Subject: three-pole contactor for motor panels

Hello,

We make switchgear, and our panel-builder customers need a three-pole AC power contactor for motors up to 37 kW: 80 A at 400 V, 50 Hz. We expect to sell 100,000 a year at a middle price. We press and mould our own parts. Assembly is by hand at benches, with no adjusting of single units.

It must fit a space 95 mm wide and 145 mm long, including any release handle, and stay within 155 mm of the back panel on the deepest rail. Keep it under 1.8 kg. It clips to 35 mm top-hat rails to IEC 60715, 7.5 and 15 mm deep, and comes off with a pull of no more than 30 N. It must also screw to a panel with M6 screws: two 40 mm apart at the load end and at least one at the supply end, all reached from the front with a straight driver.

Power cables are 4 to 50 mm², tightened to 12 N m with a 4 mm hexagon key. Control wires go up to 2.5 mm². A 12 mm finger must not reach live power terminals from the front.

The control supply is 220 V, 50 Hz. The contactor must close and hold quietly at 187 V, let go between 20 and 75% of 220 V, and draw at most 300 VA closing and 25 VA holding. We need one normally open and one normally closed signalling contact for 10 A, with room to add more later. Its state must show from the front, and nobody should be able to close it by hand with the cover on.

It works in a dry cabinet, to IEC 60947-4-1, with 8 kV impulse withstand. A current-limiting fuse protects it where the fault current can reach 5 kA. Electricians must be able to inspect the contacts and change the coil with hand tools.

Regards,
Product management

**Design reasoning**

**What the numbers ask for**

Three loads shape the design. The first is 80 A through every joint, broken at 400 V. The second is a weak control supply: at 187 V the pull is only 72% of its value at 220 V, since it goes with voltage squared. The third is 12 N m on a power terminal. With an M10 screw that gives about 12 / (0.2 × 0.010) = 6,000 N of clamping force, and the same torque tries to twist the whole contactor off its rail.

**Stacking magnet, poles and signalling contacts**

The magnet lies at the back, with the poles in front of it. Beside the poles, the 45 mm wide coil would make a 73 mm body 118 mm wide, against 95 allowed. End to end with them, it would bring the length to about 184 mm, against 145.

The signalling contacts stand in two tiers on the right side and add 12 mm, for 85 mm in all. One chamber on each side would make 97 mm. A tier in front of the poles needs about 29 mm more depth, which gives about 170 mm on a 15 mm rail, against 155.

Pole pitch is 24 mm. A terminal is 17.6 mm wide, so 6.4 mm remains between neighbours for the phase wall.

**Two breaks on a 7 mm stroke**

Each pole has a copper bridge that opens at both ends, 5 mm each, so the arc meets 10 mm in total. A single break with the same gap needs a 12 mm stroke. Closing current rises roughly with the magnet's air gap, which would take an estimated 280 VA to about 480.

The stroke is 5 mm of gap plus 2 mm of follow-through, which takes up tip wear. Each contact spring gives 2.7 N/mm × 3.3 mm = 9 N at touch and 14 N closed. Tips are silver tin oxide, 9 mm square and 2 mm thick. The fixed bars are 12 × 3 mm copper, which leaves 24 mm² beside the M4 hole: 80 / 24 = 3.3 A/mm². The bridge's 8.6 × 3 mm waist carries 3.1 A/mm².

**Closing at 187 V and staying quiet**

Core and armature are E-shaped stacks of 0.5 mm electrical steel, 22 mm thick, with a 20 mm centre leg. With 2,100 turns, peak flux at 187 V is 187 × √2 / (314 × 2,100) = 0.40 mWb, or 0.9 T in the leg. Over the three poles that gives a mean pull of roughly 140 N. Closed, the springs push back with 17 N from the return pair, 43 N from the poles and 2 N from the signalling contact, 62 N in all.

AC pull falls to zero twice a cycle, so a copper ring round 7 mm of each outer pole face delays part of the flux. The centre leg is 0.2 mm short, so that remanence doesn't hold the armature. Rubber cushions under the core take the closing blow, and two more stop the armature as it opens.

A flat steel key joins armature and carrier. It pushes in from one side and snaps, which suits bench assembly.

**Keeping 6 kN out of the plastic**

A clamp that pulls against the housing would put 6,000 N into a moulding. Instead a closed steel cage surrounds bar, cable and pressure plate, so the force stays in steel. A 50 mm² stranded conductor is about 9.2 mm across (50 mm² at 75% fill), and the clamp opens 10 mm. It also closes right down to the bar for 4 mm². The cage sits in a socket of the housing, which shares the tightening torque with two cheeks at the bar's inner end.

**Putting the arc out between close phases**

Three notched steel plates at each break draw the arc off the tips, split it and cool it. They slide into a chute of glass-filled thermoset, because polyamide would melt there. Gas goes down beside the bar and leaves under the terminal, away from the operator. Tongues on the lid close the chambers over the bars.

Base, housings and lid are flame-retardant glass-filled polyamide, the terminal shrouds are unfilled polyamide, and the cover is polycarbonate. An all-thermoset body would be about a third heavier, which eats into the 1.8 kg, and too brittle for snap fits.

**One foot for rail and panel**

On a rail, 12 N m becomes a couple of about 12 / 0.059 = 200 N between a hook and a stop on opposite lips. The foot is therefore a 1.5 mm steel plate with hooks, stops and latch guides bent out of it. Moulded hooks would have to fit the same 1.7 mm between slot and panel, and would be far weaker. The hook slot is 1.9 mm, for lips of 1 and 1.5 mm. A moulded latch slides 3 mm, and its spring gives 6 N at rest and 16 N fully pulled.

At the load end the plate runs on 12 mm past the phase barriers, and its two slots hold the axes of their screws 5 mm clear of them, which lets a driver shank of 8 mm pass. Under the body, the left slot would lie beneath a barrier, out of reach of a straight driver.

**State, access and additions**

The carrier's blue tip moves behind a clear window that also keeps fingers off it. A quarter-turn lock and four catches hold the cover. Under it are hooks for add-on blocks and a T-slot in the carrier to drive them. Two screws free the lid, and the arc chutes then lift out to expose the contacts. Two screws part the housing from the base, and the coil lifts out with its own terminals.

**Tools for 100,000 a year**

- Body parts, carrier and bobbin are injection moulded, with 0.6° draft and walls of mostly about 2 mm. Carrier, slider and bobbin are polyester, which keeps its size in damp air.
- Plate, bars, bridges, strips, rings and key are stamped. Laminations are stamped, riveted and ground on the pole faces.
- Cages are pressed and sintered as one outline along the cable, then drilled, tapped and hardened.
- Terminal screws are cold headed.
- Bought: rivets, thread-forming screws, and M4 and M3.5 screws with captive washers.

**Building from the back forwards**

Latch, spring and base go on the plate, followed by cushions, core, coil and return springs. The housing is built separately: bars screwed from below, armature and carrier from below, then bridges, contact springs, terminals, chutes, the signalling section and the lid. It drops onto the base and takes two screws. Shrouds, cover and lock finish it. Stops and gaps come from the parts, so nothing is adjusted.

**Check against the brief**

- Width 85 mm: met. Length 139 mm, with the pulled latch inside it: met. Depth 130 mm on a panel, 141.4 on the 15 mm rail: met.
- Mass about 1.5 kg: met.
- Rail fit: met at nominal sizes, but the latch clears a 1.5 mm lip by only 0.1 mm. The tolerances of rail, plate and latch are still to be added up. Release takes 16 N from the spring; friction comes on top, to be tested.
- Panel screws: met. The hole at the supply end lies 55 − 50.5 = 4.5 mm clear of the shroud, so the 8 mm shank passes there too.
- Cables 4 to 50 mm²: met for ordinary stranding. Fine-stranded 50 mm² can measure 11 mm, against 10: the cage window must grow, or the buyer be asked whether such cable is used. At 12 N m a 4 mm key carries about 1,000 MPa in torsion, close to its limit; to be tested.
- Control wires of 2.5 mm², about 2.1 mm across at 75% fill: to be tested. The tightest clamp opens 2.6 mm, but beside the signalling screws only (7.8 − 3.5) / 2 = 2.15 mm is free.
- Finger safety: to be tested. The live screw heads lie only about 3 mm below the shroud's top at the outer poles and 4 mm at the middle one, where the test finger's tapered tip could touch them through a 9.3 mm hole. The tool holes are therefore 6 mm wide, which still passes a 4 mm key. The tip, rounded to a 4 mm radius, sinks 4 − √(4² − 3²) = 1.4 mm into them. The holes and the cable mouths, 11 mm high, are to be confirmed with the test finger.
- Closing at 187 V: to be tested. As the tips touch, the estimate is 53 N of pull against 44 N of springs. With 2,250 turns the pull would be 46 N, which leaves almost no margin beyond the armature's momentum.
- Quiet holding: to be tested.
- Release: estimated at 131 V (59%). This is the weakest point of the magnet. With well-bedded pole faces and strong springs, a coil of 2,250 turns could let go as high as 170 V, above the 165 V limit. The 2,100 turns bring that down to 170 × 2,100 / 2,250 = 159 V. That is only 6 V under the limit, so it is to be tested with bedded pole faces and the strongest springs.
- Supply: about 23 VA holding and 280 VA closing by estimate, against 25 and 300 allowed. That is too close to call; both to be tested.
- Signalling contacts: one of each kind fitted. Add-on blocks aren't in the model yet. On the 15 mm rail they get 155 − 11.4 − 119 = 24.6 mm in front of the lid, less than the 29 mm of a tier, so a flatter block must be designed. The 10 A rating is to be tested.
- State visible, no closing by hand, service with hand tools: met.
- 8 kV impulse: the shortest path is estimated at 9 mm; to be tested.
- Motors up to 37 kW: to be tested. In AC-3 duty the poles must make 10 × 80 = 800 A and break 8 × 80 = 640 A.
- 5 kA behind a fuse: to be tested. With 7 N on each tip, the contacts may lift at the peak. The fuse's let-through current and the force it makes are to be worked out first.
- Temperature rise, with about 22 W lost: to be tested.
- Price: not costed.

Two trade-offs remain. The winding suits 50 Hz only. The open carrier, about 0.3 kg on 13 N of springs, leaves its cushions at about 4 g.

design.py (build123d, millimetres) builds the pieces and their assembly, and ends with product, the parts list, where each made piece names the folder of its shop programs. Its other words: bodies: what moves as one, the first standing still; joins: how the copies of a body hold; joints: a tree, each at 0 in the pose drawn; after: joints that move first; holds_by: the pair that keeps a setting, or hand, or load; stops: copies that meet at the end of a range; loops: pins that close a linkage; followers: pushed along until they touch; springs: their two ends; order: each copy with the way it comes from, and how far; show: about six seconds of the product at work; stands: false if it is held, hung or bolted down; mounted: what a wall, door or bench holds; along: threaded on before the wire is fixed; in_place: wound, tied or threaded where it sits; limbs: a latch, tab or flap that bends as part of its piece; yearly: how many are made in a year; spec: the ratings, loads, sizes and flows of such a product; tools: tool points with their payload; harnesses: wires and cables with their ends, holds and runs, cut to length. Part 1 of 2:

FILE: design.py
"""Three-pole AC contactor, 80 A, 220 V coil. It lies on its mounting plate, load end toward -y."""
from math import radians, tan

from build123d import *


# Mouldings
DRAFT, WALL, PLAY = 0.6, 2.2, 0.3
BOTH = (-1, 1)

# Body: x = 0 is the middle pole
PITCH, HALF_W, WIDTH, HALF_L, TOP = 24, 36.5, 85, 63.5, 130
POLES = (-PITCH, 0, PITCH)
RIGHT = WIDTH - HALF_W
MID = RIGHT - WIDTH / 2
SPLIT, DECK, LID_Z, COVER_Z, BARRIER_TOP = 54, 83, 111, 119, 121
BODY_Y, LID_Y, LID_T, WING_Y, FACE_Y, CHEEK_Y = 44, 32.5, 2, 28.5, 50.5, 56.5
BARRIER_T, FORK_W, FORK_GAP, FORK_Z, SHELF_Z, SPUR_Z, JAMB_Y = 3.6, 7.4, 2.6, 109.5, 66, 63, 49
PAD_Y, PAD_NOTCH_Y, BAY_W, BAY_Y = 23, 13, 24, -52.5
SIDE_SLOTS, SIDE_SLOT_W = ((-16, 5), (0, 12), (16, 5)), 4  # place and height
BODY_SCREWS = ((18.8, -53.5), (-5, 53.5))  # clear of the way to the panel screws
LID_SCREWS = ((PITCH / 2, -9), (-PITCH / 2, 9))
SILL_T, BOSS, PILOT, CLEAR = 3, 7.5, 2.8, 3.8  # for the screws of 3.5

# Mounting plate: M6 at 40 across; seat for the top-hat rails 35 x 7.5 and 35 x 15 of IEC 60715
PLATE_T, PLATE_R, PLATE_W, RISER_Y, JOG = 1.5, 1.2, 77, 41.5, 50
FIX_D, FIX_PITCH, FIX_Y, FIX_X, FOOT_END, SLOT_L, FINGER_BACK = 6.5, 40, 55, -30, 75.5, 10, 2  # the load-end screws lie clear of the barriers
EDGE_X, EDGE_W, CORNER_BACK, PLATE_WINDOW, SLOT_X, LIP_Z = 5.5, 60, 3.5, (11.5, 10), -1.5, 6.5  # supply end
RAIL_Z, RAIL_HALF, RAIL_LIP, RAIL_SLOT, RAIL_REACH = 3.6, 17.6, 1.5, 1.9, 2.6  # the deep rail's lip; so low a seat lets it tilt 5.6 degrees onto a rail on a panel
PLATE_SCREWS = [(i * 29, j * 33) for i in BOTH for j in BOTH]
BASE_Z = RAIL_Z + PLATE_T
FOOT_MID, WEB_MID = PLATE_T / 2, RAIL_Z + PLATE_T / 2
HOOK_Y, HOOK_MID, HOOK_JOG, GUIDE_Y, GUIDE_MID = 19.6, RAIL_Z - RAIL_SLOT - PLATE_T / 2, 60, -18.6, 0.8
RISER_RUN, HOOK_RUN, GUIDE_RUN = ((WEB_MID - z) / tan(radians(jog)) for z, jog in ((FOOT_MID, JOG), (HOOK_MID, HOOK_JOG), (GUIDE_MID, JOG)))
HAT = [(s * y, z) for s in BOTH for y, z in [(RISER_Y - RISER_RUN / 2, WEB_MID), (RISER_Y + RISER_RUN / 2, FOOT_MID), (FOOT_END, FOOT_MID)][::s]]  # the plan trims the supply end
TONGUE_W, TONGUE_ROOT, TONGUE_END = 21, -37.5, -55.5
STOP_Y = -RAIL_HALF - PLATE_T / 2
LANCES = [  # middle, width and middle line (y, z) from the root
    *[(s * 28, 12, [(HOOK_Y + 2.5, WEB_MID), (HOOK_Y, WEB_MID), (HOOK_Y - HOOK_RUN, HOOK_MID), (RAIL_HALF - RAIL_REACH, HOOK_MID)]) for s in BOTH],  # rail hooks
    *[(s * 31, 7, [(STOP_Y - 3.2, WEB_MID), (STOP_Y, WEB_MID), (STOP_Y - 0.3, 0.5)]) for s in BOTH],  # rail stops
    *[(s * 17.5, 10, [(GUIDE_Y + 2, WEB_MID), (GUIDE_Y, WEB_MID), (GUIDE_Y - GUIDE_RUN, GUIDE_MID), (-30, GUIDE_MID)]) for s in BOTH],  # latch guides
    *[(x, w, [(60, FOOT_MID), (57, FOOT_MID), (57, LIP_Z)]) for x, w in ((-16.5, 10), (24, 17))],  # lips
]
TONGUE_TAB = (0, 10, [(TONGUE_END, WEB_MID), (TONGUE_END - 3, WEB_MID), (TONGUE_END - 3, 0.5)])

# Rail latch
LATCH_W, LATCH_END, LATCH_PULL, LATCH_Z = 22.6, -65, 3, (1, RAIL_Z - 0.15)
LUG_W, LUG_Y, LATCH_SEATS, WINGS, WINGS_Y = 8, -19.5, (-33, -22), (38, 8), -27.7
PEG_Y, NOSE_Y, NOSE_Z, NOSE_FLAT = LATCH_SEATS[0] - 4, 1.9 - RAIL_HALF, RAIL_Z - RAIL_LIP - 0.25, 1.1

# Magnet
STROKE, WIPE, RESIDUAL_GAP = 7, 2, 0.2
STACK, TONGUE, CORE_WINDOW, LEG = 22, 20, 13, 11
CORE_HALF = TONGUE / 2 + CORE_WINDOW + LEG
CORE_LEGS, ARMATURE_LEGS, RIVET_D = 13, 12, 3
RIVET_Y = (-28.5, -14, 14, 28.5)
CUSHION, CUSHION_Y, BUFFER_Y, SQUEEZE = (14, 5, 3), 10, 15, 0.5  # a damping grade: two lie under the core, two stop the armature
CORE_Z = BASE_Z + WALL + CUSHION[2] - SQUEEZE
POLE_Z = CORE_Z + LEG + CORE_LEGS
ARMATURE_Z = POLE_Z + STROKE + ARMATURE_LEGS + LEG
RING_BAR, RING_T, SHADED, GROOVE_DEPTH = 2.5, 1.5, 7, 2.5
KEY, KEY_HEAD, KEY_SLIT, KEY_BARB = (28, 11, 1.2), (2, 13.5), (25, 5), (2.5, 0.5)
KEY_Z = ARMATURE_Z - LEG / 2
BOBBIN_Z, FLANGE_Z, FLANGE_T, FLANGE_Y, TUBE = CORE_Z + LEG, 45, 2, 22.4, (25.4, 23.4)
BUILD, TAPE_T, LEAD_Y = 9.6, 0.4, 12.7
COIL_Z = (BOBBIN_Z + FLANGE_T, FLANGE_Z - FLANGE_T - PLAY)
RETURN_X, CORE_RIB_Y, GUIDE_X = 24, 21, 14.6

# Coil terminals
COIL_X, COIL_Y = HALF_W + 3.1, 49
POCKET_W, POCKET_END, POCKET_Z, EAR_Y = 12, 54.3, 27, (41, 43.5)

CHAMBER, DECK_T, DECK_Y, END_Y = 10.2, 2.5, 48, 30.5
CAGE_W, CAGE_L, CAGE_FLOOR, CAGE_WINDOW, CAGE_ROOF, CAGE_SINK = 17.6, 14, 4, (12.8, 15), 10, 2  # for 50 mm2 at 12 N m
CAGE_Z, CAGE_H, SOCKET, CAGE_R = DECK - CAGE_SINK, CAGE_FLOOR + CAGE_WINDOW[1] + CAGE_ROOF, CAGE_W / 2 + 0.1, 0.8
BAR_W, BAR_T, BAR_Y, BAR_SCREW_Y, BAR_SCREW_D, BAR_PITCH, BAR_SCREW_L = 12, 3, (8, 47), 26, 4, 0.7, 8
BAR_Z = CAGE_Z + CAGE_FLOOR
TIP, TIP_T, TIP_Y = 9, 2, 13
BRIDGE, SHOULDERS, WAIST, PIP = (10, 36, 3), (12, 18), 8.6, 4
BRIDGE_Z = BAR_Z + BAR_T + 2 * TIP_T + STROKE - WIPE
CHUTE_Y, CHUTE_WALL, CHUTE_TOP = (12.5, 26.3), 2.7, 104
ARC_T, ARC_W, ARC_Y, ARC_NOTCH, ARC_V, ARC_Z = 1, 17, (12.6, 25), 14, (18.3, 22), (90.5, 93.5, 96.5)
VENT_X, VENT_Z = (BAR_W / 2 + 0.2, CHAMBER), (72, 78.2)
TERMINAL_D, TERMINAL_Y, TERMINAL_TOP, TERMINAL_LEAD, HEX, DRIVER_SLOT = 10, 40, 123.5, 1.5, (4, 8), (1.2, 1.6)
SADDLE, SADDLE_HOLE, SADDLE_SINK, PIP_STOCK = (12.2, 11, 2), 4.6, 6.4, 0.33
SADDLE_Z = BAR_Z + CAGE_WINDOW[1]
TERMINAL_L, TERMINAL_OPEN = TERMINAL_TOP - SADDLE_Z, CAGE_WINDOW[1] - BAR_T - SADDLE[2]

COLUMN, COLUMN_Y, WEB, BEAM_X, BEAM_Y, BEAM_Z = 8.5, 5.6, 1.2, 33.4, 8, 70
FLAGS, FLAG_Y, FLAG_TOP = ((-3, 2), (6.5, 11.5)), 3, 127.6
FINGER_X, FINGER_Y, FINGER_Z = 28, 2, (73, 77.5)

# Springs: wire, outside diameter, active coils, free and fitted length
RETURN_SPRING = (0.9, 13, 10, 45, BEAM_Z - FLANGE_Z)  # 13 N the pair, at rest
CONTACT_SPRING = (0.9, 8.4, 5, 16.3, 13)  # 9 N as the tips touch, 14 N closed
AUX_SPRING = (0.3, 3.4, 7, 11.5, 8)
LATCH_SPRING = (0.6, 4, 9, 13, LATCH_SEATS[1] - LATCH_SEATS[0])
ROOF_Z = BRIDGE_Z + BRIDGE[2] + CONTACT_SPRING[4]

# Auxiliary section: normally open above, normally closed below
AUX_X, GUARD_W, AUX_WALL_X, STEP_Z, GUARD_FOOT, GUARD_T = 40.6, 7.8, 46.1, 81.5, 57, 1.5
AUX_UPPER_Y, AUX_LOWER_Y, GUARD_LEDGES = 38, 43.5, (106.5, 77.5)
STRIP_RIB_Y, SLIDER_GUIDE_Z = 20, (70, 95)
CLIP_X, CLIP_W, CLIP_T, CLIP_BARB, DOWEL_Z = 34.35, 3.4, 1.3, 0.9, (57, 60)
NO_Y, NO_Z, NC_Y, NC_Z = 32.3, 98.3, 40.5, 66.8  # screw axis and top of the strip
STRIP_W, STRIP_T, STRIP_START, STRIP_END, NECK_W, NECK_Y = 7.6, 1.5, 7, 3.6, 4, (25.7, 28.7)
AUX_TIP, AUX_TIP_T, AUX_TIP_Y = 3.5, 1, 9.8
AUX_BRIDGE, AUX_WAIST, AUX_PIP, SLIDER_W, SLIDER_Y, NC_WIPE = (5, 25, 1), 3.4, 1.8, 7.4, 3.5, 2.5
NO_BRIDGE_Z = NO_Z + 2 * AUX_TIP_T + STROKE - WIPE
NC_BRIDGE_Z = NC_Z - STRIP_T - 2 * AUX_TIP_T
AUX_ROOM = AUX_BRIDGE[2] + AUX_SPRING[4]
CONTROL_D, CONTROL_PITCH, CONTROL_L, CONTROL_HOLE, WASHER, WASHER_T = 3.5, 0.6, 9, 6.25, 7, 0.8
COLLAR_D, COLLAR_H = CONTROL_D + STRIP_T, 1.3  # drawn out of the strip for the thread
AUX_OPEN, COIL_OPEN = 6.6, 2.6  # the clamps stand open for the wire

# Shrouds and cover
SKIRT_Y, SKIRT_Z, TOOL_HOLE, MOUTH_W, MOUTH_Z = 48.2, 75, 6, 13.4, (BAR_Z + BAR_T, 103)
MOUTH_TONGUE = (8, 99)
ARCHES = ((LID_Y - 1, 128, 126), (FACE_Y + 1, 127.7, 123))  # y, height in the middle and at the sides
HOLLOW_R, HOLLOWS = 30, ((SKIRT_Z, TOP, 0.6), (MOUTH_Z[0] + 1, TOP, 1.2), (82.5, 85, 1.1), (SKIRT_Z, 79.5, 1.1))  # from, to, depth
ROOF_UNDER, BROW_Y, SCORE_Y, NOTCH_X, PRY_Y = 128.2, 35.5, -6, -5.2, -11.5
PANE_X, PANE_Y, PANE_T = (-8.7, 16), (-15.2, 5.8), 1.2
SIGHT_X, SIGHT_Y, SIGHT_Z, LABEL_Y, LABEL_Z = (-7.5, 14.8), 4.4, 122.5, -8, 126.5
PANE_LEGS = (SIGHT_X[0] + 0.1, SIGHT_X[1] - 0.1)
LOCK, LOCK_D, LOCK_ANGLE, LOCK_TURN, DIAL_R = (-7, -25.8), 6.2, -45, 90, 5.2
LOCK_SEAT, LOCK_FOOT, LOCK_BORE, LOCK_STEM, BOLT = 128.6, 127, 5.3, 3.4, (5.1, 2.2, 2.4)
PAWL_X, PAWL_W, PAWL_Z, LOCK_SQUARE = (2.8, 3.85), 2.4, 120.6, 4
BLOCK_HOOKS = [(sum(FLAGS[0] + FLAGS[1]) / 4 + i * 20, j * 20, i) for i in BOTH for j in BOTH]  # for add-on contact blocks
CATCH_Y, CATCH_W, CATCH_T, CATCH_Z, BARB, BARB_RAMP = 17.5, 5, 1.2, 113, 0.45, 0.35
CATCH_X = (-HALF_W + WALL, RIGHT - WALL)


def pm(half, about=0):
    return about - half, about + half


class Block(BasePartObject):
    """A moulded wall, rib or pocket. It narrows by the draft from the first to the second value along the pull."""

    def __init__(self, x, y, z, pull="z", r=0, mode=Mode.ADD):
        plane, u, v, span = {"x": (Plane.YZ, y, z, x), "y": (Plane.ZX, z, x, y), "z": (Plane.XY, x, y, z)}[pull]
        root = Face.make_rect(abs(u[1] - u[0]), abs(v[1] - v[0]))
        root = root.fillet_2d(r, root.vertices()) if r else root
        solid = Solid.extrude_taper(root, (0, 0, abs(span[1] - span[0])), DRAFT)
        place = Location((sum(u) / 2, sum(v) / 2, span[0]), (0 if span[1] > span[0] else 180, 0, 0))
        super().__init__(plane.location * place * solid, mode=mode)


class Peg(BasePartObject):
    """A moulded boss or hole along z, of diameter d at the first level."""

    def __init__(self, d, z, mode=Mode.ADD):
        height = abs(z[1] - z[0])
        root = Plane((0, 0, z[0]), x_dir=(1, 0, 0), z_dir=(0, 0, z[1] - z[0]))
        super().__init__(Solid.make_cone(d / 2, d / 2 - height * tan(radians(DRAFT)), height, root), mode=mode)


def bent_strip(line, t, r, width, middle=0):
    """Sheet of thickness t along a middle line in (y, z), bent to the inside radius r."""
    with BuildPart() as strip:
        with BuildSketch(Plane.YZ.offset(middle)):
            with BuildLine():
                FilletPolyline(*line, radius=r + t / 2)
            trace(line_width=t)
        extrude(amount=width / 2, both=True)
    return strip.part


def plate_plan(stretch=0):
    """The plate from above, without its tabs. The feet lie further out by stretch before the risers are bent."""
    end, load, fix, gap = HALF_L + stretch, FOOT_END + stretch, FIX_Y + stretch, 2 * PLATE_T
    with BuildSketch() as plan:
        with Locations((0, (end - CORNER_BACK - load) / 2)):
            RectangleRounded(PLATE_W, end - CORNER_BACK + load, 4)
        with Locations((EDGE_X, end - 5)):
            RectangleRounded(EDGE_W, 10, 2)
        with Locations(*[(s * FIX_PITCH / 2, -load) for s in BOTH]):
            SlotOverall(2 * SLOT_L, FIX_D, rotation=90, mode=Mode.SUBTRACT)
        with Locations((0, -load)):
            Rectangle(FIX_PITCH, 2 * FINGER_BACK, mode=Mode.SUBTRACT)
            Rectangle(TONGUE_W + gap, 2 * (load + TONGUE_ROOT), mode=Mode.SUBTRACT)
        fillet([v for v in plan.vertices() if v.Y < FINGER_BACK + 1 - load and abs(v.X) < 30], 1.5)
        with Locations((FIX_X, fix)):
            Circle(FIX_D / 2, mode=Mode.SUBTRACT)
        with Locations((SLOT_X, fix - 1)):
            SlotOverall(12, FIX_D, rotation=90, mode=Mode.SUBTRACT)
        with Locations((PLATE_WINDOW[0], fix - 2)):
            RectangleRounded(PLATE_WINDOW[1], PLATE_WINDOW[1], 1, mode=Mode.SUBTRACT)
        with Locations(*PLATE_SCREWS):
            Circle(CLEAR / 2, mode=Mode.SUBTRACT)
        with Locations((0, (PEG_Y + LUG_Y) / 2)):
            Rectangle(LUG_W + 2 * PLAY, LUG_Y - PEG_Y, mode=Mode.SUBTRACT)
        for x, width, line in LANCES:
            reach = round(Wire.make_polygon(line, close=False).length + PLATE_T) * (1 if line[1][0] > line[0][0] else -1)
            with Locations((x, line[0][0] + reach / 2 + (stretch if line[0][0] > RISER_Y else 0))):
                Rectangle(width + gap, abs(reach), mode=Mode.SUBTRACT)
    return plan.sketch


def make_mounting_plate():
    with BuildPart() as plate:
        add(bent_strip(HAT, PLATE_T, PLATE_R, PLATE_W + 2))
        extrude(plate_plan(), BASE_Z + 1, both=True, mode=Mode.INTERSECT)
        with Locations((0, (TONGUE_ROOT + TONGUE_END) / 2, WEB_MID)):
            Box(TONGUE_W, TONGUE_ROOT - TONGUE_END, PLATE_T)
        for x, width, line in [*LANCES, TONGUE_TAB]:
            add(bent_strip(line, PLATE_T, PLATE_R, width, x))
    return plate.part


def make_rail_latch():
    low, high = LATCH_Z
    heel, sole = -RAIL_HALF, GUIDE_MID + PLATE_T / 2 + 0.05
    with BuildPart() as latch:
        with BuildSketch(Plane.XY.offset(low)) as loop:
            with Locations((0, (LATCH_END + heel) / 2)):
                Rectangle(LATCH_W, heel - LATCH_END)
            fillet(loop.vertices().group_by(Axis.Y)[0], 3)
            with Locations((0, LATCH_END + 9.5)):
                RectangleRounded(11, 13, 0.6, mode=Mode.SUBTRACT)
        extrude(amount=high - low)
        with BuildSketch(Plane.XY.offset(sole)):  # wings in the plate's guides
            with Locations((0, WINGS_Y)):
                RectangleRounded(*WINGS, 0.5)
        extrude(amount=high - sole)
        with BuildSketch(Plane.YZ):  # catch: its ramp rides over the lip of either rail, its flat lies behind it, and its slope presses it on the seat
            Polygon((heel - 1.6, 0.1), (heel, 0.1), (NOSE_Y, NOSE_Z), (NOSE_Y, NOSE_Z + 0.15), (NOSE_Y - NOSE_FLAT, NOSE_Z + 0.15), (heel, high), (heel - 2.5, NOSE_Z), align=None)
        extrude(amount=LATCH_W / 2, both=True)
        Block(pm(LUG_W / 2), (LATCH_SEATS[0] + LATCH_PULL, LUG_Y), (high, BASE_Z + 1))
        Block(pm(2.2), (PEG_Y, LATCH_SEATS[1]), (BASE_Z + 1, WEB_MID - LATCH_SPRING[1] / 2 - 0.05), mode=Mode.SUBTRACT)  # spring trough
    return latch.part


def coil_notches():
    return [Block(pm(POCKET_W / 2 + PLAY, COIL_X), (s * (BODY_Y - 4), s * (BODY_Y + 2)), (SPLIT, FLANGE_Z - FLANGE_T), mode=Mode.PRIVATE) for s in BOTH]


def make_base():
    floor, band = BASE_Z + WALL, FLANGE_Z - FLANGE_T - WALL
    with BuildPart() as base:
        for inset, mode in ((0, Mode.ADD), (WALL, Mode.SUBTRACT)):
            Block(pm(WIDTH / 2 - inset, MID), pm(BODY_Y - inset), (SPLIT, band + inset), r=3 - inset, mode=mode)
            Block(pm(PLATE_W / 2 - inset, MID), pm(BODY_Y - inset), (SPLIT, BASE_Z + inset), r=3 - inset, mode=mode)
            Block(pm(WIDTH / 2 - inset, MID), pm(PAD_Y - inset), (SPLIT, BASE_Z + inset), mode=mode)  # side pads
            Block(pm(BAY_W / 2 - inset, MID), (BAY_Y + inset, -PAD_Y), (SPLIT, BASE_Z + inset), r=3 - inset, mode=mode)  # bay over the latch
        with Locations(*[(MID + i * WIDTH / 2, j * PAD_NOTCH_Y) for i in BOTH for j in BOTH]):
            Block(pm(1.5), pm(1.8), (BASE_Z, floor + 2), mode=Mode.SUBTRACT)
        for x, y in BODY_SCREWS:
            with Locations((x, y)):
                Peg(BOSS, (SPLIT, band))
                Block(pm(WALL / 2), (0, (BODY_Y - 1) * y / abs(y) - y), (SPLIT, band))
                Peg(PILOT, (SPLIT, band + 1.7), mode=Mode.SUBTRACT)
        with Locations(*[(MID + x, y) for x, y in PLATE_SCREWS]):
            Peg(BOSS, (floor, floor + 9))
            Peg(PILOT, (BASE_Z, floor + 7.3), mode=Mode.SUBTRACT)
        for s in BOTH:  # core seat and cushion frames
            Block(pm(1), (s * (CORE_HALF + PLAY), s * (CORE_HALF + 5.5)), (floor, BOBBIN_Z - 2))
            for y in (-CORE_RIB_Y, 0, CORE_RIB_Y):
                Block((s * (STACK / 2 + PLAY), s * (STACK / 2 + 6)), pm(1, y), (floor, BOBBIN_Z - 2))
            with Locations((0, s * CUSHION_Y)):
                Block(pm(CUSHION[0] / 2 + 2), pm(CUSHION[1] / 2 + 2), (floor, floor + 1.3))
                Block(pm(CUSHION[0] / 2 + PLAY), pm(CUSHION[1] / 2 + PLAY), (floor + 1.3, floor), mode=Mode.SUBTRACT)
        with Locations((MID, 0)):  # room and seat for the latch spring
            Block(pm(LUG_W / 2 + 2), (PEG_Y + 2, LUG_Y + 2), (floor, floor + 1.3))
            Block(pm(LUG_W / 2 + PLAY), (LATCH_SEATS[0], LUG_Y + PLAY), (BASE_Z, BASE_Z + 1.5), mode=Mode.SUBTRACT)
            Block(pm(LUG_W / 2), (LATCH_SEATS[0] - 2.2, LATCH_SEATS[0]), (BASE_Z, RAIL_Z))
        add(coil_notches(), mode=Mode.SUBTRACT)
    return base.part


def make_cushion():
    with BuildPart() as cushion:
        with BuildSketch():
            RectangleRounded(*CUSHION[:2], 1)
        extrude(amount=CUSHION[2])
    return cushion.part


def e_stack(legs, centre_leg):
    """An E of laminations with its back on z = 0 and its legs upward."""
    with BuildPart() as stack:
        with BuildSketch(Plane.YZ):
            Rectangle(2 * CORE_HALF, LEG + legs, align=(Align.CENTER, Align.MIN))
            with Locations((0, LEG)):
                Rectangle(TONGUE + 2 * CORE_WINDOW, legs, align=(Align.CENTER, Align.MIN), mode=Mode.SUBTRACT)
                Rectangle(TONGUE, centre_leg, align=(Align.CENTER, Align.MIN))
            with Locations(*[(y, LEG / 2) for y in RIVET_Y]):
                Circle(RIVET_D / 2 + 0.05, mode=Mode.SUBTRACT)
        extrude(amount=STACK / 2, both=True)
    return stack.part


def make_fixed_core(stock=0):
    with BuildPart() as core:
        add(e_stack(CORE_LEGS + stock, CORE_LEGS - RESIDUAL_GAP + stock))
        with Locations(*[(0, s * (CORE_HALF - SHADED - RING_BAR / 2), LEG + CORE_LEGS) for s in BOTH]):
            Box(STACK, RING_BAR, 2 * GROOVE_DEPTH, mode=Mode.SUBTRACT)
    return core.part


def make_armature(stock=0):
    with BuildPart() as armature:
        add(e_stack(ARMATURE_LEGS + stock, ARMATURE_LEGS + stock))
        with Locations((0, 0, LEG / 2)):
            Box(STACK, KEY[1] + 0.2, KEY[2] + 0.08, mode=Mode.SUBTRACT)
    return armature.part


def make_shading_ring():
    with BuildPart() as ring:  # as swaged tight on the pole; its blank has play
        with BuildSketch():
            RectangleRounded(STACK + 2 * RING_BAR, SHADED + 2 * RING_BAR, 1.5)
            Rectangle(STACK, SHADED, mode=Mode.SUBTRACT)
        extrude(amount=RING_T)
    return ring.part


def make_armature_key():
    """A forked leaf: its head bears on one cheek of the carrier, and its barbs spring out behind the other."""
    end, edge, shoulder = KEY[0] / 2 + 0.1, KEY[1] / 2, 0.5 - STACK / 2
    tip, neck = -end - KEY_BARB[0], edge - KEY_BARB[1]
    with BuildPart() as key:
        with BuildSketch():
            with BuildLine():
                Polyline((end + KEY_HEAD[0], 0), (end + KEY_HEAD[0], KEY_HEAD[1] / 2), (end, KEY_HEAD[1] / 2), (end, edge), (shoulder, edge), (shoulder, neck),
                         (-end, neck), (-end, edge), (-end - 0.5, edge), (tip, neck - PLAY), (tip, 0))
                mirror(about=Plane.XZ)
            make_face()
            with Locations((tip, 0)):
                SlotOverall(2 * KEY_SLIT[0], KEY_SLIT[1], mode=Mode.SUBTRACT)
        extrude(amount=KEY[2])
    return key.part


def lead_slots():
    return [Block((TUBE[0] / 2 + PLAY, RETURN_X), pm(0.9, s * LEAD_Y), (FLANGE_Z, COIL_Z[1]), mode=Mode.PRIVATE) for s in BOTH]


def make_bobbin():
    under, half, cheek = FLANGE_Z - FLANGE_T, POCKET_W / 2, TUBE[0] / 2 + BUILD + 0.8
    neck = [y + COIL_Y - NO_Y for y in NECK_Y]
    with BuildPart() as bobbin:
        Block(pm(TUBE[0] / 2), (0, TUBE[1] / 2), (BOBBIN_Z + 1, under + 1), "y")
        fillet(bobbin.faces().sort_by(Axis.Y)[-1].edges().filter_by(Axis.Z), 1.5)
        Block(pm(cheek), (0, FLANGE_Y), (BOBBIN_Z, COIL_Z[0]), "y")
        Block(pm(cheek + 1.3), (0, FLANGE_Y - 0.4), (COIL_Z[1], under + 1), "y")
        Block(pm(BEAM_X), (-1, FLANGE_Y), (FLANGE_Z, under))
        Block((COIL_X - half - 4, COIL_X + half), (FLANGE_Y - 3, BODY_Y - 6), (FLANGE_Z, under))  # arm to the coil terminal
        with Locations((COIL_X, 0)):
            Block(pm(half), (BODY_Y - 7, POCKET_END), (FLANGE_Z, under))
            Block(pm(half), (BODY_Y + PLAY, POCKET_END), (FLANGE_Z, POCKET_Z))
            Block(pm(half - 2), (BODY_Y + PLAY + 1.8, POCKET_END - 1.8), (POCKET_Z, under), mode=Mode.SUBTRACT)
            for s in BOTH:
                Block((s * (half - 2), s * half), (BODY_Y - 5.5, POCKET_END), (FLANGE_Z, SPLIT))
                Block((s * (NECK_W / 2 + 0.2), s * (half - 1)), (neck[0] + 0.2, neck[1] - 0.2), (FLANGE_Z, SPLIT - GUARD_T))
            Block(pm(half + 1), (EAR_Y[0] - 0.2, EAR_Y[1] + 0.2), (SPLIT, SPLIT - GUARD_T), mode=Mode.SUBTRACT)
            with Locations((0, COIL_Y)):
                Peg(COLLAR_D + PLAY, (under, FLANGE_Z), mode=Mode.SUBTRACT)
        mirror(about=Plane.XZ)
        Block(pm(STACK / 2 + 0.45), pm(TONGUE / 2 + 0.45), (FLANGE_Z, BOBBIN_Z), mode=Mode.SUBTRACT)
        add(lead_slots(), mode=Mode.SUBTRACT)
        with Locations(*[(s * RETURN_X, 0) for s in BOTH]):  # posts stand the return springs upright
            Peg(10.7, (FLANGE_Z, FLANGE_Z + 10))
            Peg(7.4, (FLANGE_Z + 10, FLANGE_Z - 0.4), mode=Mode.SUBTRACT)
    return bobbin.part


def wound(inner, outer):
    """What is wound on the bobbin, between two distances from its tube."""
    with BuildPart() as layers:
        with BuildSketch():
            for build, mode in ((outer, Mode.ADD), (inner, Mode.SUBTRACT)):
                RectangleRounded(TUBE[0] + 2 * build, TUBE[1] + 2 * build, build + 1.5, mode=mode)
        extrude(amount=COIL_Z[1] - COIL_Z[0])
    return layers.part


def make_winding():
    return wound(0, BUILD)


def make_coil_tape():
    return wound(BUILD, BUILD + TAPE_T)


def make_coil_guard():
    half, under = POCKET_W / 2 - 2.1, SPLIT - GUARD_T
    with BuildPart() as guard:
        Block(pm(half), (EAR_Y[0], POCKET_END), (SPLIT, under), r=0.6)
        Block(pm(half), (POCKET_END - 1.4, POCKET_END), (SPLIT, under - 3), r=0.6)
        Block(pm(POCKET_W / 2), EAR_Y, (SPLIT, under))
        Block(pm(NECK_W / 2), (EAR_Y[1] - 0.8, EAR_Y[1] + 1), (under, FLANGE_Z + STRIP_T))  # holds the strip down
        with BuildSketch(Plane.XY.offset(SPLIT)):
            with Locations((0, COIL_Y)):
                SlotOverall(7, CONTROL_HOLE, rotation=90)
        extrude(amount=-GUARD_T, mode=Mode.SUBTRACT)
    return guard.part


def between_faces():
    """The room over the deck that lies behind the faces of both shrouds."""
    return Block(pm(HALF_W + 30), pm(FACE_Y + 0.75), (TOP + 20, DECK), mode=Mode.PRIVATE)


def housing_end(s):
    """Barriers and shelves at the supply end (s = 1) or the load end (s = -1)."""
    root, fork, inside, guide = s * (BODY_Y - 1), FORK_Z, PITCH + CHAMBER, SOCKET + 0.1
    with BuildPart() as end:
        for side in BOTH:
            with Locations((side * PITCH / 2, 0)):
                Block(pm(BARRIER_T / 2), (root, s * CHEEK_Y), (SPLIT + 2, fork + 1), "y")
                Block(pm(BARRIER_T / 2), (root, s * HALF_L), (SPUR_Z if (s, side) == (-1, 1) else DECK, fork + 1), "y")
                Block(pm(FORK_W / 2), (root, s * HALF_L), (fork, BARRIER_TOP), "y")
                Block(pm(PITCH / 2 - guide), (root, s * (FACE_Y + 2)), (MOUTH_Z[0], fork + 1), "y")  # guides hold the shroud's skirts on their barbs
                for face in BOTH:
                    Block(pm(0.8, face * BARRIER_T / 2), (s * HALF_L, s * FACE_Y), (DECK + 0.5, BAR_Z + 0.5), "y", mode=Mode.SUBTRACT)
            Block((side * inside, side * HALF_W), (root, s * CHEEK_Y), (SPLIT + 2 if side < 0 else DECK - DECK_T, BARRIER_TOP), "y")
            Block((side * (HALF_W - 4.5), side * HALF_W), (root, s * CHEEK_Y), (fork, BARRIER_TOP), "y")
            Block((side * (PITCH + guide), side * (inside + 1)), (root, s * (FACE_Y + 2)), (MOUTH_Z[0], fork + 1), "y")
        Block((inside, HALF_W), (root, s * JAMB_Y), (SPLIT + 2, DECK - 1), "y")
        chamfer([e for e in end.edges().filter_by(Axis.X) if e.center().Z > BARRIER_TOP - 1 and abs(e.center().Y) > FACE_Y], 2)
        with Locations(*[(side * PITCH / 2, 0) for side in BOTH]):
            Block(pm(FORK_GAP / 2), (s * HALF_L, s * FACE_Y), (fork + WALL, TOP), "y", mode=Mode.SUBTRACT)
        Block(pm(HALF_W - 1), (root, s * DECK_Y), (CAGE_Z - DECK_T - 0.2, DECK - 1), "y")  # the shroud hooks under this
        if s < 0:
            Block(pm(PITCH / 2), (root, 0.5 - CHEEK_Y), (SHELF_Z, SHELF_Z + WALL), "y")
            Block(pm(0.7, PITCH / 2), (-HALF_L, 2 - HALF_L), (SPUR_Z + WALL, DECK - 3), "y", mode=Mode.SUBTRACT)
        x, y = BODY_SCREWS[s > 0]
        Block((MID - BAY_W / 2 if s < 0 else -PITCH / 2, x + 4), (root, y + s * 4.2), (SPLIT, SPLIT + SILL_T), "y")
        add(between_faces(), mode=Mode.SUBTRACT)
    return end.part


def screw_holes():
    sills = [Pos(x, y) * Peg(CLEAR, (SPLIT, SPLIT + SILL_T), mode=Mode.PRIVATE) for x, y in BODY_SCREWS]
    return sills + [Pos(x, s * BAR_SCREW_Y) * Peg(BAR_SCREW_D + 0.6, (DECK - DECK_T, BAR_Z), mode=Mode.PRIVATE) for x in POLES for s in BOTH]


def cage_pockets():
    pockets = [Block(pm(SOCKET, x), (s * (LID_Y + PLAY), s * (DECK_Y + 0.5)), (DECK, CAGE_Z), mode=Mode.PRIVATE).solid() for x in POLES for s in BOTH]
    return [pocket.fillet(CAGE_R, pocket.edges().filter_by(Axis.Y).group_by(Axis.Z)[0]) for pocket in pockets]


def vent_shafts(s):
    """Arc gas goes down on both sides of each bar, behind the chute."""
    return [Block([x + side * v for v in VENT_X], (s * CHUTE_Y[1], s * END_Y), (DECK, VENT_Z[1] - PLAY), mode=Mode.PRIVATE) for x in POLES for side in BOTH]


def vent_ducts(s):
    """It leaves under the terminal, between the barriers and away from the front."""
    return [Block([x + side * v for v in VENT_X], (s * BODY_Y, s * CHUTE_Y[1]), VENT_Z, "y", mode=Mode.PRIVATE) for x in POLES for side in BOTH]


def clip_windows():
    """For the auxiliary housing's two clips and two dowels."""
    clips = [Block((HALF_W, CLIP_X - 1), pm(SIDE_SLOT_W / 2, y), pm(1.2, SPLIT + 4 + height), "x", mode=Mode.PRIVATE) for y, height in SIDE_SLOTS[::2]]
    return clips + [Block((HALF_W, CLIP_X - 1), pm(1, s * STRIP_RIB_Y), DOWEL_Z, "x", mode=Mode.PRIVATE) for s in BOTH]


def chamber_end(s):
    """The wall between the arc chambers and the terminals, and the sockets that take the cages' torque."""
    with BuildPart() as end:
        Block(pm(HALF_W - 1), (s * END_Y, s * (LID_Y + PLAY)), (DECK, BARRIER_TOP))
        with Locations(*[(x, 0) for x in POLES]):
            Block(pm(BAR_W / 2 + 0.55), (s * (END_Y - 1), s * (LID_Y + 1.5)), (BARRIER_TOP, BAR_Z), mode=Mode.SUBTRACT)
            for side in BOTH:
                for y, top in (((END_Y + 0.5, TERMINAL_Y - 3), BARRIER_TOP), ((TERMINAL_Y + 3, DECK_Y - 0.1), BRIDGE_Z)):
                    Block((side * SOCKET, side * (PITCH / 2 + 0.45)), (s * y[0], s * y[1]), (DECK, top))
    return end.part


def make_housing():
    under, inside, jog = DECK - DECK_T, PITCH + CHAMBER, FLAGS[1][1] + 0.4
    with BuildPart() as housing:
        for s in BOTH:
            Block((s * inside, s * HALF_W), pm(CHEEK_Y), (DECK, BARRIER_TOP))
            Block(pm(PITCH / 2 - CHAMBER, s * PITCH / 2), pm(CHEEK_Y), (DECK, BARRIER_TOP))
            add(chamber_end(s))
        add(between_faces(), mode=Mode.INTERSECT)
        Block(pm(WIDTH), pm(END_Y), (BARRIER_TOP, LID_Z), mode=Mode.SUBTRACT)  # seat of the lid
        Block(pm(WIDTH), pm(LID_Y + PLAY), (BARRIER_TOP, COVER_Z - LID_T - 0.1), mode=Mode.SUBTRACT)
        for s in BOTH:
            Block((s * (HALF_W - 1.7), s * WIDTH), pm(LID_Y + PLAY), (BARRIER_TOP, LID_Z), mode=Mode.SUBTRACT)
        Block((PITCH / 2, PITCH - COLUMN - PLAY), pm(COLUMN_Y + 1), (DECK, LID_Z))  # the phase wall steps round the flag
        Block((COLUMN, jog + PLAY), pm(FLAG_Y + 0.7), (LID_Z, DECK), mode=Mode.SUBTRACT)
        Block(pm(HALF_W), pm(DECK_Y), (DECK, under))
        Block(pm(HALF_W), pm(BODY_Y), (DECK, SPLIT))
        Block(pm(HALF_W - 2), pm(BODY_Y - 2), (SPLIT, under), mode=Mode.SUBTRACT)
        for s in BOTH:
            for side in BOTH:
                for y in (COLUMN_Y + 1.25, CHUTE_Y[0] - 1.2):  # ribs guide the carrier and hold the arc chutes
                    Block(pm(PITCH / 2 - CHAMBER + 3, side * PITCH / 2), pm(1, s * y), (DECK, LID_Z))
                    Block((side * (inside - 3), side * (inside + 1)), pm(1, s * y), (DECK, LID_Z))
                Block((side * GUIDE_X, side * (inside + 1)), pm(1.2, s * (BEAM_Y + 1.45)), (under, SPLIT))  # lower guides, which also hold the bobbin down
                Block((side * GUIDE_X, side * (inside - 0.2)), pm(1.2, s * (BEAM_Y + 1.45)), (under, FLANGE_Z))
                for x in ((VENT_X[0] - 1.8, PITCH - VENT_X[0] + 1.8), (PITCH + VENT_X[0] - 1.8, inside + 1)):  # walls of the vents
                    Block((side * x[0], side * x[1]), (s * (CHUTE_Y[1] - 2), s * (BODY_Y - 1)), (under, VENT_Z[0] - 2))
            Block(pm(inside + 1), (s * END_Y, s * (BODY_Y - 1)), (under, CAGE_Z - DECK_T))  # floor under the cages
            with Locations((0, s * BUFFER_Y)):  # socket of the armature's cushion
                Block(pm(CUSHION[0] / 2 + 1.8), pm(CUSHION[1] / 2 + 1.8), (under, ARMATURE_Z + 1.2))
                Block(pm(CUSHION[0] / 2 - 0.1), pm(CUSHION[1] / 2 - 0.1), (ARMATURE_Z + 1.2, ARMATURE_Z + CUSHION[2]), mode=Mode.SUBTRACT)
                for side in BOTH:
                    Block((side * 1, side * 6), pm(1.7), (ARMATURE_Z + CUSHION[2], under), mode=Mode.SUBTRACT)
            for x in POLES:  # seats of the fixed bars
                Block(pm(BAR_W / 2 + 0.5, x), pm(1, s * TIP_Y), (DECK, BAR_Z))
                for side in BOTH:  # cheeks at the bar's inner end share the terminal's torque with the socket
                    Block((x + side * (BAR_W / 2 + 0.05), x + side * (CHAMBER - 2)), pm(1, s * (CHUTE_Y[0] - 1.2)), (DECK, BAR_Z + BAR_T))
                with Locations((x, s * BAR_SCREW_Y)):
                    Peg(2 * BAR_SCREW_D, (DECK, BAR_Z))
            add(housing_end(s))
            add([*vent_shafts(s), *vent_ducts(s)], mode=Mode.SUBTRACT)
        with Locations(*LID_SCREWS):
            Peg(6.6, (DECK, LID_Z))
            Peg(2.4, (LID_Z, LID_Z - 9), mode=Mode.SUBTRACT)
            Peg(3.2, (under, LID_Z - 11), mode=Mode.SUBTRACT)
        add([*screw_holes(), *cage_pockets(), *clip_windows()], mode=Mode.SUBTRACT)
        Block((0, jog), pm(FLAG_Y + 0.4), (under, DECK), mode=Mode.SUBTRACT)
        for x in POLES:
            Block(pm(COLUMN + PLAY, x), pm(COLUMN_Y + 0.25), (under, DECK), mode=Mode.SUBTRACT)
        for y, height in SIDE_SLOTS:
            Block(pm(3, -inside), pm(SIDE_SLOT_W / 2, y), (SPLIT, SPLIT + height), mode=Mode.SUBTRACT)
        Block(pm(3, inside), pm(3.2), (SPLIT, FINGER_Z[1] + 1), mode=Mode.SUBTRACT)  # way for the slider's finger
    return housing.part


def key_slot(s):
    return Block((s * KEY[0] / 2, s * (STACK / 2 - 1)), pm(KEY[1] / 2 + 0.15 - (KEY_BARB[1] if s < 0 else 0)), pm(KEY[2] / 2 + 0.1, KEY_Z), "x", mode=Mode.PRIVATE)


def finger_socket():
    return Block((BEAM_X, FINGER_X - 0.5), pm(FINGER_Y + 0.15), (FINGER_Z[0] - 0.15, FINGER_Z[1] + 0.15), "x", mode=Mode.PRIVATE)


def make_carrier():
    top, stop = ROOF_Z + 3, DECK - DECK_T - 0.8
    with BuildPart() as carrier:
        Block(pm(BEAM_X), (0, BEAM_Y), (BEAM_Z, stop), "y")
        Block(pm(KEY[0] / 2), (0, BEAM_Y), (KEY_Z - 4.5, BEAM_Z + 1), "y")
        Block(pm(STACK / 2 + PLAY), (BEAM_Y, 0), (FLANGE_Z, ARMATURE_Z + 0.1), "y", mode=Mode.SUBTRACT)
        for s in BOTH:
            Block((s * 1.1, s * 11.8), (BEAM_Y, WEB), (ARMATURE_Z + 2.5, stop - WALL), "y", mode=Mode.SUBTRACT)
            Block((s * 14, s * (BEAM_X - WALL if s < 0 else FINGER_X - 2.7)), (BEAM_Y, WEB), (BEAM_Z + WALL, stop - WALL), "y", mode=Mode.SUBTRACT)
            Block(pm(5, s * RETURN_X), (0, 1.6), (BEAM_Z - 4, BEAM_Z + 1), "y")  # spring seat
        Block((FINGER_X - 4, BEAM_X - WALL), (BEAM_Y, FINGER_Y + WALL), (BEAM_Z + WALL, stop - WALL), "y", mode=Mode.SUBTRACT)
        with Locations(*[(x, 0) for x in POLES]):
            Block(pm(COLUMN), (0, COLUMN_Y), (stop - 1, top), "y")
            Block(pm(COLUMN - WALL), (COLUMN_Y, WEB), (stop + 0.5, BRIDGE_Z - WALL), "y", mode=Mode.SUBTRACT)
            Block(pm(WAIST / 2 + PLAY), (COLUMN_Y, 0), (BRIDGE_Z - 0.06, ROOF_Z - 1), "y", mode=Mode.SUBTRACT)
            Block(pm(SHOULDERS[0] / 2 + PLAY), (COLUMN_Y, 0), (BRIDGE_Z + 6.5, ROOF_Z + 0.06), "y", mode=Mode.SUBTRACT)
            Block(pm(2.4), (0, 1.6), (ROOF_Z - 1.2, ROOF_Z + 1), "y")  # spring seat
        Block((FLAGS[0][0] + 1, FLAGS[1][1] - 1), (0, WEB), (top - 1, FLAG_TOP - 6), "y")
        for a, b in FLAGS:
            Block((a, b), (0, FLAG_Y), (top - 1, FLAG_TOP), "y")
            Block((a + 1.5, b - 1.5), (FLAG_Y, WEB), (top + 0.5, FLAG_TOP - 6), "y", mode=Mode.SUBTRACT)
        Block((FLAGS[0][1] - 1.5, FLAGS[1][0] + 1.5), (FLAG_Y, 0), (FLAG_TOP - 4.5, FLAG_TOP - 2), "y", mode=Mode.SUBTRACT)  # T-slot drives an add-on block
        mirror(about=Plane.XZ)
        add([key_slot(-1), key_slot(1), finger_socket()], mode=Mode.SUBTRACT)
    return carrier.part


def make_fixed_bar():
    with BuildPart() as bar:
        with BuildSketch():
            with Locations((0, sum(BAR_Y) / 2)):
                RectangleRounded(BAR_W, BAR_Y[1] - BAR_Y[0], 1.5)
            with Locations((0, BAR_SCREW_Y)):
                Circle(BAR_SCREW_D / 2, mode=Mode.SUBTRACT)
        extrude(amount=BAR_T)
    return bar.part


def bridge(size, shoulders, waist, guide, pip):
    """A moving contact. Its waist runs in the window, and a half-sheared pip seats the spring."""
    width, length, t = size
    with BuildPart() as piece:
        with BuildSketch():
            RectangleRounded(width, length, t / 2)
            RectangleRounded(*shoulders, PLAY)
            with Locations(*[(s * (waist / 2 + width / 2), 0) for s in BOTH]):
                RectangleRounded(width, 2 * (guide + PLAY), PLAY, mode=Mode.SUBTRACT)
        extrude(amount=t)
        with Locations((0, 0, t)):
            Cylinder(pip / 2, 2 * t / 3)
        Cylinder(pip / 2, 2 * t / 3, mode=Mode.SUBTRACT)
    return piece.part


def make_bridge():
    return bridge(BRIDGE, SHOULDERS, WAIST, COLUMN_Y, PIP)


def make_auxiliary_bridge():
    return bridge(AUX_BRIDGE, (AUX_BRIDGE[0], AUX_BRIDGE[1] / 2), AUX_WAIST, SLIDER_Y, AUX_PIP)


def make_contact_tip():
    with BuildPart() as tip:
        with BuildSketch():
            RectangleRounded(TIP, TIP, 1.5)
        extrude(amount=TIP_T)
        chamfer(tip.edges().group_by(Axis.Z)[-1], 0.4)
    return tip.part


def make_auxiliary_tip():
    with BuildPart() as tip:
        Cylinder(AUX_TIP / 2, AUX_TIP_T, align=(Align.CENTER, Align.CENTER, Align.MIN))
        chamfer(tip.edges().group_by(Axis.Z)[-1], 0.2)
    return tip.part


def cage_section():
    with BuildSketch(Plane.YZ) as section:
        Rectangle(CAGE_W, CAGE_H, align=(Align.CENTER, Align.MIN))
        fillet(section.vertices().group_by(Axis.Y)[-1], 3)
        fillet(section.vertices().group_by(Axis.Y)[0], CAGE_R)
        with Locations((0, CAGE_FLOOR + CAGE_WINDOW[1] / 2)):
            RectangleRounded(*CAGE_WINDOW, 0.4, mode=Mode.SUBTRACT)
    return section.sketch


def make_terminal_cage():
    with BuildPart() as cage:  # a closed ring round bar and cable, so that the screw's force stays in steel
        extrude(cage_section(), CAGE_L / 2, both=True)
        with Locations((0, 0, CAGE_H)):
            Hole(TERMINAL_D / 2, CAGE_ROOF)
    return cage.part


def make_pressure_plate():
    with BuildPart() as plate:  # it fills the cage's window, so that it cannot turn and no strand gets past it
        with BuildSketch():
            RectangleRounded(*SADDLE[:2], 1)
        extrude(amount=SADDLE[2])
        with Locations((0, 0, SADDLE[2])):
            CounterSinkHole(SADDLE_HOLE / 2, SADDLE_SINK / 2, counter_sink_angle=90)
    return plate.part


def make_terminal_screw(peened=True):
    """Its pip is peened over in the pressure plate, which stays free to turn on it."""
    r, pip, head, end = TERMINAL_D / 2, SADDLE_HOLE / 2 - 0.1, SADDLE_SINK / 2 - 0.2, 0.1 - TERMINAL_L - SADDLE[2]
    tail = [(0, end), (head, end), (pip, end + head - pip)] if peened else [(0, end - PIP_STOCK), (pip, end - PIP_STOCK)]
    with BuildPart() as screw:
        with BuildSketch(Plane.XZ):
            Polygon(*tail, (pip, -TERMINAL_L), (r, -TERMINAL_L), (r, 0), (0, 0), align=None)
        revolve(axis=Axis.Z)
        with BuildSketch():
            RegularPolygon(HEX[0] / 2, 6, major_radius=False)
        extrude(amount=-HEX[1], mode=Mode.SUBTRACT)
        Box(2 * TERMINAL_D, DRIVER_SLOT[0], 2 * DRIVER_SLOT[1], mode=Mode.SUBTRACT)
    return screw.part


def make_arc_plate():
    with BuildPart() as plate:  # its notch draws the arc off the tips and into the stack
        with BuildSketch() as flat:
            with Locations((0, sum(ARC_Y) / 2)):
                RectangleRounded(ARC_W, ARC_Y[1] - ARC_Y[0], 0.5)
            Polygon((ARC_NOTCH / 2, 0), (ARC_NOTCH / 2, ARC_V[0]), (0, ARC_V[1]), (-ARC_NOTCH / 2, ARC_V[0]), (-ARC_NOTCH / 2, 0), align=None, mode=Mode.SUBTRACT)
            fillet([v for v in flat.vertices() if ARC_V[0] - 1 < v.Y < ARC_V[1] + 1], 1)
        extrude(amount=ARC_T)
    return plate.part


def chute_room():
    """The tunnel over a break, and the grooves of the arc plates."""
    grooves = [Block(pm(ARC_W / 2 + 0.2), (CHUTE_Y[0], ARC_Y[1] + 0.1), pm(ARC_T / 2 + 0.18, z + ARC_T / 2), "y", mode=Mode.PRIVATE) for z in ARC_Z]
    return [Block(pm(CHAMBER - 0.2 - CHUTE_WALL), CHUTE_Y, (DECK - 1, CHUTE_TOP - 2), "y", mode=Mode.PRIVATE), *grooves]


def make_arc_chute():
    with BuildPart() as chute:
        Block(pm(CHAMBER - 0.2), CHUTE_Y, (DECK, CHUTE_TOP), "y")
        Block(pm(CHAMBER - 0.2), (CHUTE_Y[0], END_Y - 0.4), (CHUTE_TOP - 2, CHUTE_TOP), "y")  # its roof turns the gas down into the vents
        add(chute_room(), mode=Mode.SUBTRACT)
    return chute.part


def crown(drop=0):
    """The room above a shroud's arched top, which falls toward the corners of its face."""
    with BuildPart() as room:
        for y, middle, edge in ARCHES:
            with BuildSketch(Plane.XZ.offset(-y)):
                with BuildLine():
                    arch = ThreePointArc((-HALF_W - 1, edge - drop), (0, middle - drop), (HALF_W + 1, edge - drop))
                    Polyline(arch @ 1, (HALF_W + 1, TOP + 30), (-HALF_W - 1, TOP + 30), arch @ 0)
                make_face()
        loft(ruled=True)
    return room.part


def tool_holes():
    return [Pos(x, TERMINAL_Y) * Peg(TOOL_HOLE, (TOP, BARRIER_TOP), mode=Mode.PRIVATE) for x in POLES]


def make_shroud():
    back, hook, inside = LID_Y + PLAY, CAGE_Z - DECK_T - 0.25, PITCH + CHAMBER
    with BuildPart() as hollow:
        Block(pm(inside), (back, SKIRT_Y), (LID_Z, TOP), "y")
        add(crown(2), mode=Mode.SUBTRACT)
    with BuildPart() as shroud:
        Block(pm(HALF_W - 0.2), (SKIRT_Y, back), (BARRIER_TOP, TOP), "y")
        add(hollow.part, mode=Mode.SUBTRACT)
        Block(pm(HALF_W - 0.2), (SKIRT_Y, FACE_Y), (BARRIER_TOP, TOP), "y")
        with Locations(*[(x, 0) for x in POLES]):
            Block(pm(CHAMBER - 0.25), (SKIRT_Y, FACE_Y), (SKIRT_Z, BARRIER_TOP + 1), "y")
            Block(pm(MOUTH_W / 2), (FACE_Y, SKIRT_Y), MOUTH_Z, "y", mode=Mode.SUBTRACT)
            Block(pm(MOUTH_TONGUE[0] / 2), (SKIRT_Y, FACE_Y), (MOUTH_TONGUE[1], MOUTH_Z[1] + 1), "y")
            for s in BOTH:  # ribs hold the cage down and wall its screw in
                Block((s * 5.4, s * 7.2), (SKIRT_Y, back + 0.2), (CAGE_Z + CAGE_H + PLAY, TOP), "y")
        add(crown(), mode=Mode.SUBTRACT)
        for x in POLES:
            with BuildSketch(Plane.YZ.offset(x)):  # barb
                Polygon((SKIRT_Y, hook - 3), (SKIRT_Y, hook), (DECK_Y - 0.9, hook), (DECK_Y - 0.9, hook - 0.6), align=None)
            extrude(amount=4, both=True)
            for low, high, depth in HOLLOWS:  # hollow, ribbed face
                with Locations((x, FACE_Y + HOLLOW_R - depth, (low + high) / 2)):
                    Cylinder(HOLLOW_R, high - low, mode=Mode.SUBTRACT)
        add(tool_holes(), mode=Mode.SUBTRACT)
    return shroud.part


def lid_shell(z, roof, r):
    """The stepped outline that lid and cover share, hollow from below."""
    with BuildPart() as shell:
        Block(pm(HALF_W), pm(LID_Y), z, r=r)
        Block((0, RIGHT), pm(WING_Y), z, r=r)
        Block(pm(HALF_W - WALL), pm(LID_Y - WALL), (z[1], roof), mode=Mode.SUBTRACT)
        Block((HALF_W, RIGHT - WALL), pm(WING_Y - WALL), (z[1], roof), mode=Mode.SUBTRACT)
    return shell.part


def hook_windows():
    return [Block((x + i * 0.8, x + i * 3.2), pm(3.2, y), (COVER_Z - LID_T, COVER_Z + 2), mode=Mode.PRIVATE) for x, y, i in BLOCK_HOOKS]

def make_lid():
    roof, end = COVER_Z - LID_T, END_Y - 0.4
    with BuildPart() as lid:
        add(lid_shell((COVER_Z, LID_Z), roof, 1))
        Block((PITCH / 2, PITCH - COLUMN - PLAY), pm(COLUMN_Y + 1), (roof, LID_Z))  # the phase wall steps round the flag
        for s in BOTH:  # phase walls, and curtains that keep arc gas from the flag, the catches and the lock
            Block(pm(HALF_W - 1.4), (s * end, s * (LID_Y + 1)), (LID_Z, roof), mode=Mode.SUBTRACT)
            Block(pm(1.1, s * PITCH / 2), pm(end), (roof, LID_Z))
            for y, half, foot in ((COLUMN_Y + 1.25, CHAMBER - 3.1, CHUTE_TOP - 2), (CHUTE_Y[0] + 0.8, CHAMBER - 0.2, CHUTE_TOP + 0.2)):
                Block(pm(HALF_W - 1), pm(0.8, s * y), (roof, LID_Z))
                for x in POLES:
                    Block(pm(half, x), pm(0.8, s * y), (roof, foot))
            for x in POLES:  # tongues shut the chambers over the bars
                Block(pm(BAR_W / 2 + 0.25, x), (s * end, s * (LID_Y - 0.1)), (roof, BAR_Z + BAR_T + 0.2))
            for side, x in zip(BOTH, CATCH_X):  # slots and ledges for the cover's catches
                Block((x, x - side * (CATCH_T + 1)), pm(CATCH_W / 2 + PLAY, s * CATCH_Y), (LID_Z, COVER_Z), mode=Mode.SUBTRACT)
                Block(pm(1, x), pm(CATCH_W / 2 + PLAY, s * CATCH_Y), (LID_Z, CATCH_Z + 0.1), mode=Mode.SUBTRACT)
        Block(pm(0.5, RIGHT), pm(0.7, PRY_Y), (LID_Z, COVER_Z), mode=Mode.SUBTRACT)
        with Locations(*LID_SCREWS):
            Peg(8.6, (roof, LID_Z))
            Peg(6, (COVER_Z, LID_Z + WALL), mode=Mode.SUBTRACT)
            Peg(3.2, (LID_Z, LID_Z + WALL), mode=Mode.SUBTRACT)
        Block((FLAGS[0][0] - 0.45, FLAGS[1][1] + 0.45), pm(FLAG_Y + 0.45), (LID_Z, COVER_Z), mode=Mode.SUBTRACT)
        for x, y, i in BLOCK_HOOKS:
            Block((x - i * 1.2, x + i * 3), pm(3, y), (COVER_Z, COVER_Z + 3.8))
        add(hook_windows(), mode=Mode.SUBTRACT)
        with Locations(Location(LOCK, LOCK_ANGLE + LOCK_TURN)):  # keyhole and stops of the lock
            for s in BOTH:
                Block(*[(s * (BOLT[1] / 2 + 0.05), s * 3.2)] * 2, (roof, roof - BOLT[2]))
            Peg(LOCK_STEM + PLAY, (roof - BOLT[2], COVER_Z), mode=Mode.SUBTRACT)
            Block(pm(BOLT[0] / 2 + PLAY), pm(BOLT[1] / 2 + 0.1), (roof - BOLT[2], COVER_Z), mode=Mode.SUBTRACT)
    return lid.part


def barb(x, side, z, width, y=0, ramp=0):
    """A snap barb on the face at x, pointing toward side, with its ledge at z and its lead-in below. A ramp lets go when prised."""
    with BuildPart() as piece:
        with BuildSketch(Plane.XZ.offset(-y)):
            Polygon(*[(x - side * 0.6, z), (x - side * 0.6, z - 1.7), (x - side * 0.2, z - 1.7), (x + side * BARB, z - 0.65), (x + side * BARB, z - ramp), (x, z)][::side], align=None)
        extrude(amount=width / 2, both=True)
    return piece.part


def lock_bore():
    """The bore for the lock, and the gap between its two pawls."""
    gap = Block(pm(PAWL_X[0]), pm(PAWL_W / 2 + 0.1), (LOCK_SEAT, PAWL_Z), mode=Mode.PRIVATE)
    return [Pos(*LOCK) * room for room in (Peg(LOCK_BORE, (LOCK_SEAT, LOCK_FOOT), mode=Mode.PRIVATE), gap)]
